We need a heater blanket for the customers who run our 8 inch cryopumps: a silicone rubber one that wraps round the outside of the pump vessel. Regeneration takes too long with a cold wall, and the wall sweats. The vessel is plain tube, 203.2 mm outside, give or take 0.8 mm. There's 230 mm of clear length on it, and once fitted nothing may stand more than 15 mm off the wall. One person puts it on or takes it off without tools, with no single pull over 20 N. It has to stay put with the pump in any position. Keep it under 350 g, because it travels in the service kit.

It runs from a switched 120 V AC outlet fused at 2 A, and I want at least 130 W. People will leave it on for days with the pump evacuated, so the vessel wall mustn't pass 80 °C. If any one thing fails, it has to shut itself off before the rubber scorches. Condensed water will run over it. It must withstand 1,250 V AC for a minute. The customer's connector takes two bare 0.34 mm² (AWG22) ends, at least 250 mm from the blanket, and a 50 N tug on either lead mustn't hurt it.

Plan on 2,000 a year. We're a usual rubber and heater firm: mixing, calendering, moulding, extrusion, cutting, ovens, winding, some metalwork and machining, assembly and electrical test. Outside suppliers do plastics, castings, springs, plating and catalogue parts.

# The design

**What the vessel and the outlet ask for**

The tube's tolerance changes its girth by π × 1.6 = 5 mm, so the closure must take that up and still pull. The worst moment for the closure is hooking it on a 204.0 mm vessel, where no pull may exceed 20 N.

At 120 V, 130 W needs a circuit below 111 ohms, and the 2 A fuse needs more than 60 ohms. An evacuated pump takes little heat away. If 150 W leaves through the mat's outer face alone, 0.124 m² at about 12 W/m²K, the mat settles some 100 K above the room. It therefore needs its own temperature limit, and a second one in case the first sticks.

**A gap, not an overlap**

An overlapping mat covers the whole girth, but where it overlaps, one heated layer lies on another and cannot shed its heat to the wall. I make the mat shorter than the girth. Curled with its closure at rest, it has a 201 mm bore and a 25 mm gap. On a 203.2 mm vessel the gap opens by π × 2.2 = 7 mm, to 32 mm.

The mat is 203 mm wide and 1.5 mm thick, built from two 0.75 mm sheets of silicone on glass cloth. That is 611 × 203 × 1.5 mm, about 220 g at 1.2 g/cm³. Sheets of twice the thickness would weigh 450 g and break the mass limit.

**Closing it by hand**

A buckle or strap of fixed length is either slack on the smallest vessel or too short for the largest. Four extension springs across the gap adapt by themselves. They sit 61 mm apart, with the outer two 10 mm from the rims.

Each spring has 17 close coils of 1 mm stainless wire on a 9 mm mean diameter. Pulled through its middle, its rate would be 70,000 × 1⁴ / (8 × 9³ × 17) = 0.7 N/mm, with 4.5 N of initial tension. On the nominal vessel it stretches 7 mm and pulls about 9 N. Four of them press the mat on the wall at 37.6 N / (0.1016 × 0.203 m²) = 1.8 kPa.

To hook a spring, its loop must also travel about 6.4 mm to clear the hook's head. On a 204.0 mm vessel that makes 16 mm of stretch and 4.5 + 0.7 × 16 = 16 N. By the same sum, 1.2 mm wire would double the rate and need over 20 N.

The line of pull runs close to the vessel's crown, so a coil centred on it would reach into the wall. The loop and the leg therefore both leave from the coils' lower edge, and the coils ride above the gap.

The hooks are bought boot lacing hooks in nickel-plated brass. The throat opens away from the gap, so tension draws the loop in, and the 7.2 mm domed head stops it lifting off. The loop is 8 mm inside. At 16 N the 3 × 0.8 mm neck sees about 16 × 1.8 / 0.32 = 90 MPa, which work-hardened brass bears, as it yields above 300 MPa.

Each hook's tubular shank is rolled over on a 10 mm backing washer. Each spring's eye is held by a tubular rivet between two 7 mm washers, again with a 10 mm washer behind. The glass cloth carries the pull from there.

**Heating wire that wrapping hardly bends**

Etched foil would work, but it needs an etching line and artwork. Formed wire needs neither. Passes round the girth would bend each time the mat is opened, so the passes run along the axis, and only one return runs round the far rim.

The wire is 0.4 mm nichrome at 8.7 ohm/m. In total 10.8 m gives 94 ohms, 153 W and 1.3 A. It makes 55 passes about 10.2 mm apart. A 0.3 mm wire would need only 6.1 m for the same resistance; its passes would lie some 20 mm apart and heat in stripes.

The wire keeps 8 mm from both rims and at least 6.5 mm from the washers. It lies half sunk in each sheet, with 0.55 mm of rubber over it and 0.4 mm over the thickest crimp.

**Shutting off, twice**

A bimetal thermostat and a thermal fuse are wired in series with the element. The thermostat is 4.9 mm high. On the inner face it would hold the mat off the vessel, so both go on the outer face, above an unbroken heating pass that they can feel. The next pass is broken for their connections, which splits the element into lengths of 4.1 m and 6.7 m.

Out there the thermostat runs cooler than the vessel, so it opens at 50 °C ±3 and closes at 35 °C. The fuse opens for good at 115 °C. Both are potted under a moulded silicone cover with 1.5 mm walls and a 5 mm bonding flange.

**Leads thicker than the mat**

An AWG22 silicone lead is 1.7 mm across and the mat is 1.5 mm. Each lead lies in a slot in the inner sheet, and a 1.5 mm rubber cap closes both slots from the vessel side. The outer sheet stays whole over these two joints. An S-bend ahead of each joint takes the tug. With 20 mm bonded, π × 1.7 × 20 mm² at an assumed 1 MPa holds about 107 N.

**How the pieces are made**

- **Sheets and cap:** cut from uncured stock on steel-rule dies. This asks for rounded corners and simple holes; the sheets are curled afterwards.
- **Element and springs:** made on CNC wire formers, which suit even pitches and round bends. The springs are stress relieved.
- **Cover:** pressed from a slug in a hot mould, so it has even walls and no undercut.
- **Bought:** hooks, rivets, washers, solder tabs, splice, thermostat, fuse and lead wire.

**Heat first, fuse afterwards**

1. Crimp the solder tabs on the element.
2. Lay the cap and inner sheet on a mandrel whose pins enter the rivet holes, and roll the element into the tacky face.
3. Solder the leads, lay them in their slots and wrap the outer sheet over all.
4. Vulcanise, then post-cure at about 200 °C. The fuse would blow at that heat, so it comes later.
5. Crimp the fuse, thermostat and cold leads together. Solder the cold leads through two 5 mm ports in the outer sheet, then bond the cover on cold, filled with two-part silicone.
6. Set the hooks, hook the springs on them, then rivet the springs' eyes between their washers.
7. Test resistance and voltage withstand.

**Check against the brief**

- **Clear length 230 mm:** met, 205.5 mm over the cap's lobes, which leaves 24 mm for the leads to turn aside.
- **15 mm off the wall:** met, about 13 mm at the springs.
- **350 g:** met, about 270 g.
- **Vessel 203.2 ±0.8 mm:** met; spring stretch runs from 4.6 to 9.6 mm.
- **No pull over 20 N:** met, 16 N on the largest vessel.
- **Stays put:** met. On the smallest vessel four springs at 7.7 N press the mat on with about 185 N in all, against a weight of 2.7 N; half of that would do.
- **130 W, 2 A:** met, 153 W and 1.3 A.
- **Wall below 80 °C:** to be tested. I estimate 62 to 68 °C, but the mat's face runs some 14 K hotter right over a wire. That makes up to 82 °C; unless the wall is shown to spread it, the thermostat must open lower.
- **Safe after one failure:** missed. With the thermostat stuck under lagging, I estimate the wire at 170 °C when the fuse opens; silicone bears about 230 °C. In open air the mat settles near 120 °C, but the fuse feels about two thirds of the rise, some 90 °C: it stays closed and the wall passes 80 °C. It must open by about 60 °C. A short from the 4.1 m length to the return bypasses both devices at about 3 A, which a 2 A fuse can carry for minutes; they must sit next to the live lead.
- **1,250 V and water:** to be tested. Live metal is sealed in rubber and the exposed metal is stainless or plated.
- **No shock if the rubber is cut:** missed; it hangs on the outlet and the vessel, as below.
- **Leads:** length met, 295 mm free; the 50 N tug is to be tested.
- **No sweating:** to be tested at the gap. A strip about 74 mm wide has no wire and warms only through the vessel wall. Its temperature has to be worked out from that wall's thickness, which the buyer must give.
- **2,000 a year:** eight a working day; how many mandrels that takes has to be worked out from the cure.

Some weak spots stay open. The springs are pulled along the coils' edge, which could take nearly half off their rate, draws the coils towards the wall and raises the stress: at 16 N the far side of a coil twists at 16 × 16 × 9 / π = 730 MPa before any curvature factor. Rate and set need testing on samples, and only the hand limits the stretch; if a harder pull sets them, the springs need a stop. The fasteners stand up to 0.9 mm off the inner face, and the cap 1.5 mm, so contact is poorer there; I keep those places almost unheated.

Besides the missed shut-off, there is one fault I can't accept. The fasteners have no earth and rely on their distance from the wire: if the rubber is cut, water can carry 120 V to the hooks, springs and vessel, and a 2 A fuse won't stop a current that kills. The outlet must have a 5 mA ground-fault interrupter and the vessel a bond to earth. Both lie beyond the blanket's two leads, and the model has neither. Before release, the buyer has to say whether the customers' outlets and pumps have them, or where they can be added.

design.py (build123d, millimetres) builds the pieces and their assembly, and ends with product, the parts list, where each made piece names the folder of its shop programs. Its other words: bodies: what moves as one, the first standing still; joins: how the copies of a body hold; after: joints that move first; flexible: thin and springy; springs: their two ends; order: each copy with the way it comes from, and how far; show: about six seconds of the product at work; set: formed after fitting; in_place: wound, tied or threaded where it sits; limbs: a latch, tab or flap that bends as part of its piece; yearly: how many are made in a year; spec: the ratings, loads, sizes and flows of such a product; harnesses: wires and cables with their ends, holds and runs, cut to length; fills: oil, gas, sand, potting or vacuum in a vessel, not drawn.

FILE: design.py
from math import asin, cos, degrees, radians, sin, sqrt

from build123d import *


# Mat: two sheets of silicone on glass cloth, drawn without their weave
BORE_R, WIDTH, GAP, CORNER = 100.5, 203, 25, 1
SHEET = 0.75
BOND_R = BORE_R + SHEET
OUTER_R = BOND_R + SHEET
PAIRS, PAIR_PITCH = 4, 61
HOOK_INSET, SPRING_INSET = 7, 9
SQUEEZE = 0.1  # into each face under a rivet

# Element: 10.8 m of NiCr 80/20 wire at 8.7 ohm/m, 94 ohm, in two lengths with a flat solder tab crimped on each end
# Wire and tabs lie half sunk in each sheet; the bed that the uncured rubber forms round them is not drawn
ELEMENT_D, PASSES = 0.4, 55
COLD_RIM, COLD_END, COLD_CAP, RETURN_R = 8, 23, 38, 3
TAB_W, TAB_L, TAB_T, CRIMP_L, CRIMP_T = 3, 5, 0.3, 3, 0.7

# Leads (AWG22 silicone, which bonds in the cure) and their cap, a patch on the inner face whose lobes stand out under the rim
# The cap is cut flat from uncured sheet; the bed that it forms round the leads in the cure is not drawn
LEAD_D, LEAD_PITCH, LEAD_INSET, LOBE_OUT, LOBE_R = 1.7, 6, 27, 2.5, 1.8
CAP_W, CAP_L, CAP_T, CAP_CORNER, CAP_Y, ROOT_R = 26, 29, 1.5, 3, 1, 0.8
TAB_PITCH, JOG_YS, JOG_R = 16, (8, 11), 5  # an S-bend anchors each lead ahead of its joint
TAB_Y, SLOT_W = 19, 3
ELEMENT_Y = TAB_Y + TAB_L
LEAD_R = BORE_R + (LEAD_D - CAP_T) / 2
LEAD_L = 295
LEAD_WAYS = [[(-43, -13, 191), (-66, -31, 174), (-140, -50, 100), (-230, -75, 1)],
             [(-39, -11, 195), (-76, -29, 172), (-150, -20, 100), (-228, 15, 1)]]

# Thermostat and thermal fuse lie on an unbroken pass, potted under a cover; cold leads join them into the next pass
GUARD_PASS, BREAK_L, PORT_D, COLD_LEAD_L = 21, 6, 5, 42
STAT_L, STAT_W, STAT_H, FUSE_L, FUSE_D = 20, 10.8, 4.9, 11.5, 3.3
SPLICE_L, BARREL_L, BARREL_D, STRAND_D, BARE = 6, 4, 1.8, 0.8, 4
ROOM_L, ROOM_W, ROOM_H, COVER_T, FLANGE, COVER_CORNER = 76, 24, 5.5, 1.5, 5, 5
GUARD_R = OUTER_R + FUSE_D / 2
FUSE_SPAN = SPLICE_L / 2 + BARE + FUSE_L + BARE + BARREL_L
GUARD_L = FUSE_SPAN + STAT_L
GUARD_Y = (WIDTH - GUARD_L) / 2
PORT_YS = [(WIDTH + side * (BREAK_L + TAB_L)) / 2 for side in (-1, 1)]

# Boot lacing hook, with its own tubular shank
HOOK_D, DOME_H, NECK_W, NECK_L = 7.2, 2.2, 3, 1.7
HOOK_T, FOOT_D, THROAT_R, LIP_Z = 0.8, 6, 1.4, 3.2
DOME_R = ((HOOK_D / 2) ** 2 + DOME_H**2) / (2 * DOME_H)

# Extension spring, close wound, 0.7 N/mm: 9 N on the vessel and 15 N while hooking
WIRE_D, COIL_R, COILS = 1, 4.5, 17
INITIAL_N = 4.5
LOOP_ARC, LOOP_DIP = 325, 5  # a full round loop of the coils' size, 8 inside, which drops over the hook's head
EYE_R, EYE_ARC = 2.1, 305
PRELOAD = 0.2  # the free spring is this much too short for the empty blanket

# Tubular rivets (DIN 7340 A, size 3 x 0.3), hook shanks of the same size, and their washers
RIVET_D, RIVET_WALL, ROLL_D, ROLL_H = 3, 0.3, 4.8, 0.5
HEAD_D, HOLE_D = 4.5, 3.2
WASHER_D, WASHER_T = 7, 0.5  # ISO 7089 size 3
BACKING_D = 10
SEAT_R = OUTER_R - SQUEEZE
BACK_R = BORE_R + SQUEEZE - WASHER_T
WASHER_RS = [SEAT_R, SEAT_R + WASHER_T + WIRE_D]
HOOK_GRIP = SEAT_R - BACK_R
SPRING_GRIP = WASHER_RS[1] + WASHER_T - BACK_R

# Angles about the axis, from the middle of the gap toward the spring end
EDGE_A = degrees(asin(GAP / 2 / OUTER_R))
HOOK_A = -EDGE_A - degrees(HOOK_INSET / OUTER_R)
SPRING_A = EDGE_A + degrees(SPRING_INSET / OUTER_R)
CAP_A = -EDGE_A - degrees(LEAD_INSET / OUTER_R)
LEAD_AS, TAB_AS = ([CAP_A + side * degrees(asin(pitch / 2 / LEAD_R)) for side in (-1, 1)] for pitch in (LEAD_PITCH, TAB_PITCH))
LAST_A = EDGE_A + degrees(COLD_END / BOND_R) - 360
PASS_A = (LAST_A - TAB_AS[0]) / (PASSES - 1)
GUARD_A = TAB_AS[0] + GUARD_PASS * PASS_A
COVER_A, BREAK_A = GUARD_A + PASS_A / 2, GUARD_A + PASS_A
PAIR_YS = [WIDTH / 2 + (k - (PAIRS - 1) / 2) * PAIR_PITCH for k in range(PAIRS)]
AXIS = Pos(0, 0, OUTER_R)
LYING = (90, 0, 0)


def on_mat(angle, y, radius):
    """A place round the mat's axis, with z outward."""
    return Rot(0, angle, 0) * Pos(0, y, radius)


def spot(angle, y, radius=BOND_R):
    return on_mat(angle, y, radius).position


# The coils lie level in the gap; the loop dips into the hook's throat, and the leg slopes down to the rivet
THROAT = (on_mat(HOOK_A, 0, SEAT_R) * Pos(NECK_L, 0, HOOK_T + THROAT_R)).position + Vector(THROAT_R, 0, 0)
EYE = spot(SPRING_A, 0, SEAT_R + WASHER_T + WIRE_D / 2)
COIL_X = THROAT.X + sqrt((COIL_R - WIRE_D / 2) ** 2 - (NECK_W / 2) ** 2) + COIL_R + PRELOAD
LEG = (EYE.X - COIL_X - COILS * WIRE_D) / cos(radians(SPRING_A))
COIL_Z = EYE.Z + LEG * sin(radians(SPRING_A))


def curled_sheet(radius):
    with BuildPart() as sheet:
        with BuildSketch(Plane.YZ.rotated((0, EDGE_A, 0))):
            with Locations((0, radius)):
                Rectangle(WIDTH, SHEET, align=Align.MIN)
        revolve(axis=Axis.Y, revolution_arc=360 - 2 * EDGE_A)
        fillet(sheet.edges().sort_by(SortBy.LENGTH)[:4], CORNER)
        with Locations(*[on_mat(a, y, radius) for a in (HOOK_A, SPRING_A) for y in PAIR_YS]):
            Cylinder(HOLE_D / 2, 4 * SHEET, mode=Mode.SUBTRACT)
    return sheet.part


def make_outer_sheet():
    with BuildPart() as sheet:
        add(curled_sheet(BOND_R))
        with Locations(*[on_mat(BREAK_A, y, BOND_R) for y in PORT_YS]):  # the cold leads are soldered through these
            Cylinder(PORT_D / 2, 4 * SHEET, mode=Mode.SUBTRACT)
    return sheet.part


def lead_slots():  # the leads lie in these, from the rim to their tabs
    with BuildSketch() as slots:
        with BuildLine() as way:
            FilletPolyline((LEAD_PITCH / 2, 0), (LEAD_PITCH / 2, JOG_YS[0]), (TAB_PITCH / 2, JOG_YS[1]),
                           (TAB_PITCH / 2, ELEMENT_Y - SLOT_W / 2), radius=JOG_R)
        SlotArc(way.wire(), SLOT_W)
        mirror(about=Plane.YZ)
    return slots.sketch


def make_inner_sheet():  # lies on the 203.2 vessel
    slots = on_mat(CAP_A, 0, BORE_R) * lead_slots()
    with BuildPart() as sheet:
        add(curled_sheet(BORE_R))
        extrude(slots, amount=2 * SHEET, both=True, mode=Mode.SUBTRACT)
    return sheet.part


def element_paths():
    """Passes along the axis, which wrapping doesn't bend, and a return along the far rim: the short length, then the long."""
    first, home = TAB_AS
    turn_r = BOND_R * sin(radians(-PASS_A / 2))
    far, cut = WIDTH - COLD_RIM, BREAK_L / 2 + TAB_L
    corner, hoop_r = degrees(asin(RETURN_R / BOND_R)), sqrt(BOND_R**2 - RETURN_R**2)
    with BuildLine() as path:
        end = Line(spot(first, ELEMENT_Y), spot(first, far - COLD_RIM - turn_r)) @ 1
        for k in range(1, PASSES):
            a, back = first + k * PASS_A, k % 2
            start = TangentArc(end, spot(a, end.Y), tangent=(0, 1 if back else -1, 0)) @ 1
            if back:
                end = spot(a, (COLD_CAP if k == 1 else COLD_RIM) + turn_r)
            else:
                end = spot(a, far - (RETURN_R if k == PASSES - 1 else COLD_RIM + turn_r))
            if k == GUARD_PASS + 1:
                Line(start, spot(a, WIDTH / 2 - cut))
                start = spot(a, WIDTH / 2 + cut)
            Line(start, end)
        hoop = ThreePointArc(spot(LAST_A + corner, far, hoop_r), spot(180, far, hoop_r), spot(home - corner, far, hoop_r))
        TangentArc(end, hoop @ 0, tangent=(0, 1, 0))
        end = TangentArc(hoop @ 1, spot(home, far - RETURN_R), tangent=hoop % 1) @ 1
        Line(end, spot(home, ELEMENT_Y))
    return Wire.combine(path.edges()).sort_by(SortBy.LENGTH)


def strand(path, d):
    with BuildPart() as part:
        with BuildSketch(Plane(path @ 0, z_dir=path % 0)):
            Circle(d / 2)
        sweep(path=path)
    return part.part


def make_short_element():  # from the live lead to the thermal fuse
    return strand(element_paths()[0], ELEMENT_D)


def make_element():  # from the thermostat to the neutral lead
    return strand(element_paths()[1], ELEMENT_D)


def make_solder_tab():  # as crimped flat on the element
    with BuildPart() as tab:
        Box(TAB_W, TAB_L, TAB_T, align=(Align.CENTER, Align.MIN, Align.CENTER))
        with BuildSketch(Plane.XZ.offset(-TAB_L)):
            SlotOverall(TAB_W - CRIMP_T, CRIMP_T)
            Circle(ELEMENT_D / 2, mode=Mode.SUBTRACT)
        extrude(amount=-CRIMP_L)
    return tab.part


def make_thermal_fuse():  # with its leads cut to length
    with BuildPart() as fuse:
        for d, start, length in ((STRAND_D, 0, FUSE_SPAN), (FUSE_D, SPLICE_L / 2 + BARE, FUSE_L)):
            with BuildSketch(Plane.ZX.offset(start)):
                Circle(d / 2)
            extrude(amount=length)
    return fuse.part


def make_thermostat():  # a flat, sealed bimetal switch with a crimp barrel at each end
    with BuildPart() as stat:
        Box(STAT_W, STAT_L, STAT_H, align=(Align.CENTER, Align.MIN, Align.MIN))
        fillet(stat.edges().filter_by(Axis.Y), 1)
        with BuildSketch(*[Plane((0, y, FUSE_D / 2), z_dir=(0, 1, 0)) for y in (-BARREL_L, STAT_L)]):
            Circle(BARREL_D / 2)
            Circle(STRAND_D / 2, mode=Mode.SUBTRACT)
        extrude(amount=BARREL_L)
    return stat.part


def make_splice():  # as closed on the fuse and its cold lead
    with BuildPart() as splice:
        with BuildSketch(Plane.ZX):
            Circle(BARREL_D / 2)
            Circle(STRAND_D / 2, mode=Mode.SUBTRACT)
        extrude(amount=SPLICE_L / 2, both=True)
    return splice.part


def cover_room():
    with BuildPart() as room:
        with BuildSketch():
            RectangleRounded(ROOM_W, ROOM_L, COVER_CORNER)
        extrude(amount=ROOM_H, both=True)
        fillet(room.edges().group_by(Axis.Z)[-1], 2)
    return room.part


def make_cover():  # holds the potting round thermostat, fuse and cold leads
    room = cover_room()
    with BuildPart() as cover:
        with BuildSketch():
            RectangleRounded(ROOM_W, ROOM_L, COVER_CORNER)
            offset(amount=COVER_T + FLANGE)
        extrude(amount=ROOM_H, both=True)
        with Locations((0, 0, -OUTER_R)):
            Cylinder(OUTER_R + COVER_T, WIDTH, rotation=LYING, mode=Mode.INTERSECT)
        offset(room, COVER_T, mode=Mode.ADD)
        add(room, mode=Mode.SUBTRACT)
        with Locations((0, 0, -OUTER_R)):
            Cylinder(OUTER_R, WIDTH, rotation=LYING, mode=Mode.SUBTRACT)
    return cover.part


def lead_path(k):
    """A lead's way on the inner sheet, from the rim on to its tab."""
    corners = (LEAD_AS[k], 0), (LEAD_AS[k], JOG_YS[0]), (TAB_AS[k], JOG_YS[1]), (TAB_AS[k], ELEMENT_Y)
    with BuildLine() as path:
        FilletPolyline(*[spot(a, y, LEAD_R) for a, y in corners], radius=JOG_R)
    return path.wire()


def cap_outline():
    with BuildSketch() as outline:
        with Locations((0, CAP_Y)):
            RectangleRounded(CAP_W, CAP_L, CAP_CORNER, align=(Align.CENTER, Align.MIN))
            with GridLocations(LEAD_PITCH, 0, 3, 1):
                RectangleRounded(LEAD_PITCH - LEAD_D, 2 * (CAP_Y + LOBE_OUT), LOBE_R)
        roots = outline.vertices().filter_by(lambda v: abs(v.Y - CAP_Y) < 0.01 and abs(v.X) < 1.5 * LEAD_PITCH)
        fillet(roots, ROOT_R)
    return outline.face()


def make_lead_cap():
    """A patch on the inner face that seals slots and joints; the leads come out between its three lobes."""
    outline = cap_outline()
    with BuildPart() as cap:
        extrude(outline, amount=2 * CAP_T, both=True)
        with Locations((0, 0, -BORE_R)):
            Cylinder(BORE_R, WIDTH, rotation=LYING, mode=Mode.INTERSECT)
            Cylinder(BORE_R - CAP_T, WIDTH, rotation=LYING, mode=Mode.SUBTRACT)
    return cap.part


def make_hook():
    """A foot on a tubular shank, and a narrow neck that curls back into a round, hollow dome."""
    foot = Rot(180, 0, 0) * rivet(FOOT_D, HOOK_T, HOOK_GRIP)  # the shank is rolled over on the backing washer
    with BuildPart() as hook:
        with BuildSketch(Plane.XZ):  # neck
            with Locations((NECK_L, HOOK_T + THROAT_R)):
                Circle(THROAT_R + HOOK_T)
                Circle(THROAT_R, mode=Mode.SUBTRACT)
                Rectangle(HOOK_D, HOOK_D, align=(Align.MAX, Align.CENTER), mode=Mode.SUBTRACT)
        extrude(amount=NECK_W / 2, both=True)
        with BuildSketch(Plane.YZ):  # head
            with Locations((0, LIP_Z + DOME_H - DOME_R)):
                Circle(DOME_R)
                Circle(DOME_R - HOOK_T, mode=Mode.SUBTRACT)
            with Locations((0, LIP_Z)):
                Rectangle(HOOK_D, HOOK_D, align=Align.MIN, mode=Mode.INTERSECT)
        revolve(axis=Axis.Z)
        add(foot)
    return hook.part


def spring_loop():
    """From the wire's tip, round the hook, to the first coil."""
    with BuildLine(Plane.XY.rotated((0, -LOOP_DIP, 0))) as loop:
        CenterArc((-COIL_R, 0), COIL_R, LOOP_ARC, -LOOP_ARC)
    return loop.wire()


def make_spring():
    """A round side loop for the hook, close coils, and a leg with a closed eye for the rivet."""
    loop = spring_loop()
    turn = Rot(0, 90, 0) * Helix(WIRE_D, WIRE_D, COIL_R, lefthand=True)
    coils = [(Pos(k * WIRE_D, 0, COIL_R) * turn).edge() for k in range(COILS)]
    with BuildLine(Plane(Pos(COILS * WIRE_D, 0, 0) * Rot(0, SPRING_A, 0))) as leg:
        knee = JernArc((0, 0), (0, -1), EYE_R, 90)
        shank = Line(knee @ 1, (LEG, -EYE_R))
        JernArc(shank @ 1, shank % 1, EYE_R, EYE_ARC)
    return strand(Wire([*loop.edges(), *coils, *leg.edges()]), WIRE_D)


def rivet(head_d, head_t, grip):
    """As set: the flat head under z = 0, and the tail rolled over on a washer."""
    with BuildPart() as part:
        with BuildSketch(Plane.XZ) as half:
            bore = RIVET_D / 2 - RIVET_WALL
            for d, z, h in ((head_d, -head_t, head_t), (RIVET_D, 0, grip), (ROLL_D, grip, ROLL_H)):
                with Locations((bore, z)):
                    Rectangle(d / 2 - bore, h, align=Align.MIN)
            fillet(half.vertices().group_by(Axis.Y)[-1], 0.45)
        revolve(axis=Axis.Z)
    return part.part


def make_spring_rivet():
    return rivet(HEAD_D, RIVET_WALL, SPRING_GRIP)


def ring(d):
    with BuildPart() as part:
        with BuildSketch():
            Circle(d / 2)
            Circle(HOLE_D / 2, mode=Mode.SUBTRACT)
        extrude(amount=WASHER_T)
    return part.part


def make_washer():  # two clamp the spring's eye: one keeps it off the rubber, the other takes the rivet's roll
    return ring(WASHER_D)


def make_backing_washer():
    return ring(BACKING_D)


if __name__ == "__main__":
    hook, spring, tab = make_hook(), make_spring(), make_solder_tab()
    spring_rivet, washer, backing = make_spring_rivet(), make_washer(), make_backing_washer()
    assembly = Compound(children=[
        AXIS * make_outer_sheet(),  # Outer sheet-1
        AXIS * make_inner_sheet(),  # Inner sheet-1
        AXIS * make_element(),  # Element-1
        AXIS * make_short_element(),  # Short element-1
        *[AXIS * on_mat(a, TAB_Y, BOND_R) * tab for a in TAB_AS],  # Solder tab
        AXIS * on_mat(BREAK_A, (WIDTH - BREAK_L) / 2, BOND_R) * Rot(0, 0, 180) * tab,  # Solder tab-3
        AXIS * on_mat(BREAK_A, (WIDTH + BREAK_L) / 2, BOND_R) * tab,  # Solder tab-4
        AXIS * on_mat(GUARD_A, GUARD_Y, GUARD_R) * make_splice(),  # Splice-1
        AXIS * on_mat(GUARD_A, GUARD_Y, GUARD_R) * make_thermal_fuse(),  # Thermal fuse-1
        AXIS * on_mat(GUARD_A, GUARD_Y + FUSE_SPAN, OUTER_R) * make_thermostat(),  # Thermostat-1
        AXIS * on_mat(COVER_A, WIDTH / 2, OUTER_R) * make_cover(),  # Cover-1
        AXIS * on_mat(CAP_A, 0, BORE_R) * make_lead_cap(),  # Lead cap-1
        *[AXIS * on_mat(a, y, BACK_R) * backing for a in (HOOK_A, SPRING_A) for y in PAIR_YS],  # Backing washer
        *[AXIS * on_mat(HOOK_A, y, SEAT_R) * hook for y in PAIR_YS],  # Hook
        *[AXIS * Pos(COIL_X, y, COIL_Z) * spring for y in PAIR_YS],  # Spring
        *[AXIS * on_mat(SPRING_A, y, r) * washer for r in WASHER_RS for y in PAIR_YS],  # Washer
        *[AXIS * on_mat(SPRING_A, y, BACK_R) * spring_rivet for y in PAIR_YS],  # Spring rivet
    ])


def four(piece, first=1):
    return [f"{piece}-{first + k}" for k in range(PAIRS)]


def outward(angle, way=1):
    return list(spot(angle, 0, way))


def placed(angle, y, radius):
    return AXIS.position + spot(angle, y, radius)


def lead(k, net):
    """From its tab, through the S-bend under the cap, to the user's switched and fused supply."""
    path, (*way, tip) = lead_path(k), LEAD_WAYS[k]
    jog = [AXIS.position + path @ t for t in (0.6, 0.5, 0.4, 0.3, 0.2)]
    return {
        "name": f"Lead {net}", "after": "@element",
        "ends": {"tab": {"on": f"Solder tab-{k + 1}", "by": "solder",  # Sn95Sb5 bears the post-cure
                         "at": placed(TAB_AS[k], TAB_Y, LEAD_R), "out": [0, -1, 0]},
                 "supply": {"by": "open", "at": tip, "out": [1, 0, 0]}},
        "holds": {"cap": {"by": "Lead cap-1", "at": placed(LEAD_AS[k], 0, LEAD_R), "along": [0, -1, 0]}},
        "runs": [{"via": ["tab", round(path.length - TAB_L - 0.5, 1), *jog, "cap"], "dressed": True}, ["cap", LEAD_L, *way, "supply"]],
        "wires": [[net, "supply.1", "tab.1", "AWG22 silicone white", 1.3]],
    }


def cold_lead(k, part, y):
    """Crimped to its part on the bench, then led round in a U and soldered on to its tab."""
    way = 2 * k - 1
    bow = TangentArc(placed(GUARD_A, y + 3 * way, GUARD_R), placed(BREAK_A, y + 3 * way, GUARD_R), tangent=(0, way, 0))
    return {
        "name": f"Cold lead {k + 1}", "after": "@guard",
        "ends": {"part": {"on": part, "by": "lead", "at": placed(GUARD_A, y, GUARD_R), "out": [0, way, 0]},
                 "tab": {"on": f"Solder tab-{k + 3}", "by": "solder", "at": placed(BREAK_A, PORT_YS[k], BOND_R + LEAD_D / 2), "out": spot(BREAK_A, way, 0.4)}},
        "runs": [{"via": ["part", COLD_LEAD_L, *[bow @ t for t in (0.25, 0.5, 0.75, 1)], "tab"], "dressed": True}],
        "wires": [["L", "part.1", "tab.1", "AWG22 silicone white", 1.3]],
    }


# The bonded mat bends evenly and as one; its three layers, turning together about one root
# Their range is that of the hooked blanket, and has no stop; unhooked, the mat opens right out
FITTED, HOOKING = 2, 4.2  # on the vessel; as far as a loop is pulled to clear its hook
FLEX = {"box": [[0, -1, -OUTER_R - 1], [OUTER_R + 1, WIDTH + 1, OUTER_R]], "at": [0, 0, 0], "axis": [0, 1, 0], "range": [0, HOOKING]}
SPRING_END = four("Spring") + four("Spring rivet") + four("Washer") + four("Washer", PAIRS + 1) + four("Backing washer", PAIRS + 1)

product = {
    "name": "Cryopump heater blanket",
    "yearly": 2000,
    "pieces": {
        # Both sheets are silicone on glass cloth, which carries the pull of the rivets
        "Outer sheet": {"folder": "outer_sheet", "material": "silicone", "finish": "#d2542e rubber"},
        "Inner sheet": {"folder": "inner_sheet", "material": "silicone", "finish": "#b0341c rubber"},
        "Element": {"folder": "element", "material": "nichrome", "finish": "steel"},  # 6.7 m, 95 W
        "Short element": {"folder": "short_element", "material": "nichrome", "finish": "steel"},  # 4.1 m, 58 W
        "Solder tab": {"bought": "crimp-on solder tab 3 x 8, tinned copper, 5 A", "material": "copper", "finish": "nickel", "grams": 0.07},
        # Under its cover the thermostat stays cooler than the vessel, so it is set below the blanket's 71 C
        "Thermostat": {"bought": "sealed bimetal thermostat, opens at 50 C +-3, closes at 35 C, 120 V 5 A", "material": "steel", "finish": "nickel", "grams": 3},
        "Thermal fuse": {"bought": "thermal fuse 115 C 250 V 5 A, axial 3.3 x 11.5", "material": "ceramic", "finish": "white plastic", "grams": 0.5},
        "Cover": {"folder": "cover", "material": "silicone", "finish": "#c8402c rubber"},
        "Splice": {"bought": "butt splice 1.8 x 6, nickel-plated copper, 5 A", "material": "copper", "finish": "nickel", "grams": 0.1},
        "Lead cap": {"folder": "lead_cap", "material": "silicone", "finish": "#d8503c rubber"},
        "Backing washer": {"bought": "flat washer 3.2 x 10 x 0.5", "material": "stainless steel 304", "finish": "stainless steel", "grams": 0.3},
        "Hook": {"bought": "boot lacing hook, domed head 7.2, tubular shank 3 x 3.5", "material": "brass C260", "finish": "nickel", "grams": 0.6, "set": True},
        "Spring": {"folder": "spring", "material": "stainless spring steel 301", "finish": "stainless steel", "flexible": True},
        "Washer": {"bought": "ISO7089 M3", "material": "stainless steel 304", "finish": "stainless steel"},
        "Spring rivet": {"bought": "tubular rivet DIN 7340 A 3 x 0.3 x 5.5", "material": "brass C260", "finish": "nickel", "grams": 0.15, "set": True},
    },
    "bodies": {"mat": []},
    "joins": [
        # The first four are bonded by the sheets' own uncured rubber, which is vulcanised on a mandrel
        ["Inner sheet-1", "Outer sheet-1", "glue"],
        ["Element-1", "Inner sheet-1", "glue"],
        ["Short element-1", "Inner sheet-1", "glue"],
        ["Lead cap-1", "Inner sheet-1", "glue"],
        # Two-part RTV silicone on primer, set cold to spare the fuse; it also fills the cover
        ["Thermostat-1", "Outer sheet-1", "glue"],
        ["Cover-1", "Outer sheet-1", "glue"],
        *[[tab, wire, "crimp"] for tab, wire in zip(four("Solder tab"), 2 * ["Short element-1", "Element-1"])],
        ["Splice-1", "Thermal fuse-1", "crimp"],
        ["Thermostat-1", "Thermal fuse-1", "crimp"],
        # Each hook's shank clamps both sheets; each rivet clamps them and its spring's eye
        *[[r, w, "stake"] for r, w in zip(four("Hook"), four("Backing washer"))],
        *[[r, w, "stake"] for r, w in zip(four("Spring rivet"), four("Washer", PAIRS + 1))],
    ],
    "fills": [{"in": "Cover-1", "of": "silicone potting", "litres": 0.0085}],
    "limbs": [{"name": "spread", "of": "Outer sheet-1", **FLEX, "with": SPRING_END, "after": {"lining": HOOKING, "wire": HOOKING}},
              {"name": "lining", "of": "Inner sheet-1", **FLEX},
              {"name": "wire", "of": "Element-1", **FLEX}],  # bends with the sheets that it is bonded between
    "springs": [{"copy": copy, "from": ["mat", [THROAT.X, y, OUTER_R + THROAT.Z]], "to": ["spread", [EYE.X, y, OUTER_R + EYE.Z]]}
                for copy, y in zip(four("Spring"), PAIR_YS)],
    "harnesses": [lead(0, "L"), lead(1, "N"),
                  cold_lead(0, "Splice-1", GUARD_Y - SPLICE_L / 2), cold_lead(1, "Thermostat-1", GUARD_Y + GUARD_L + BARREL_L)],
    "show": [{"move": {"spread": a, "lining": a, "wire": a}, "seconds": 1.5} for a in (HOOKING, FITTED, HOOKING, 0)],
    "order": [
        # Pins of the mandrel register both sheets by their rivet holes
        {"put": ["Inner sheet-1"]},
        {"put": ["Lead cap-1"], "from": outward(CAP_A, -1), "travel": 20},  # tacked on first; it lies in a recess of the mandrel
        {"group": "element", "steps": [
            {"put": ["Element-1", "Short element-1"]},
            {"put": ["Solder tab-1", "Solder tab-2", "Solder tab-4"], "path": [[0, -CRIMP_L - 1, 0], [-20, 0, 0]]},
            {"put": ["Solder tab-3"], "path": [[0, CRIMP_L + 1, 0], outward(BREAK_A, 20)]}]},
        # The element is slipped on over the sheet's liner, and rolled into the tacky face as the liner is peeled away
        {"put": ["@element"], "from": [0, 1, 0], "travel": WIDTH},
        {"put": ["Outer sheet-1"], "in_place": "wound"},
        # The mat is now vulcanised and post-cured, before the fuse, which that heat would blow
        {"group": "guard", "steps": [
            {"put": ["Thermal fuse-1"]},
            {"put": ["Splice-1"], "from": [0, -1, 0], "travel": 10},
            {"put": ["Thermostat-1"], "from": [0, 1, 0], "travel": 10}]},
        {"put": ["@guard"], "from": outward(GUARD_A), "travel": 20},
        {"put": ["Cover-1"], "from": outward(COVER_A), "travel": 20},
        {"put": four("Hook"), "from": outward(HOOK_A), "travel": 20},
        {"put": four("Backing washer"), "from": outward(HOOK_A, -1), "travel": 20},
        {"put": four("Washer"), "from": outward(SPRING_A), "travel": 20},
        {"put": four("Spring"), "path": [outward(HOOK_A - 90, 6.7), outward(HOOK_A, 20)]},  # the loop drops over the head and slides into the throat
        {"put": four("Washer", PAIRS + 1), "from": outward(SPRING_A), "travel": 20},
        {"put": four("Backing washer", PAIRS + 1), "from": outward(SPRING_A, -1), "travel": 20},
        {"put": four("Spring rivet"), "from": outward(SPRING_A, -1), "travel": 20},
    ],
    "spec": {
        "volts": 120, "watts": 150, "range_c": [20, 71], "hot": {"Element-1": 105, "Short element-1": 105, "wire": 105},
        "size": [2 * OUTER_R, WIDTH + LOBE_OUT, None], "grams": 270,
        "mates": [["Inner sheet-1", "pump vessel 203.2"]], "vacuum": [], "wetted": [], "meets": [],
        "loads": [{"on": "Hook-2", "newtons": 30, "way": [1, 0, 0], "at": [THROAT.X, PAIR_YS[1], OUTER_R + THROAT.Z]}],
    },
}
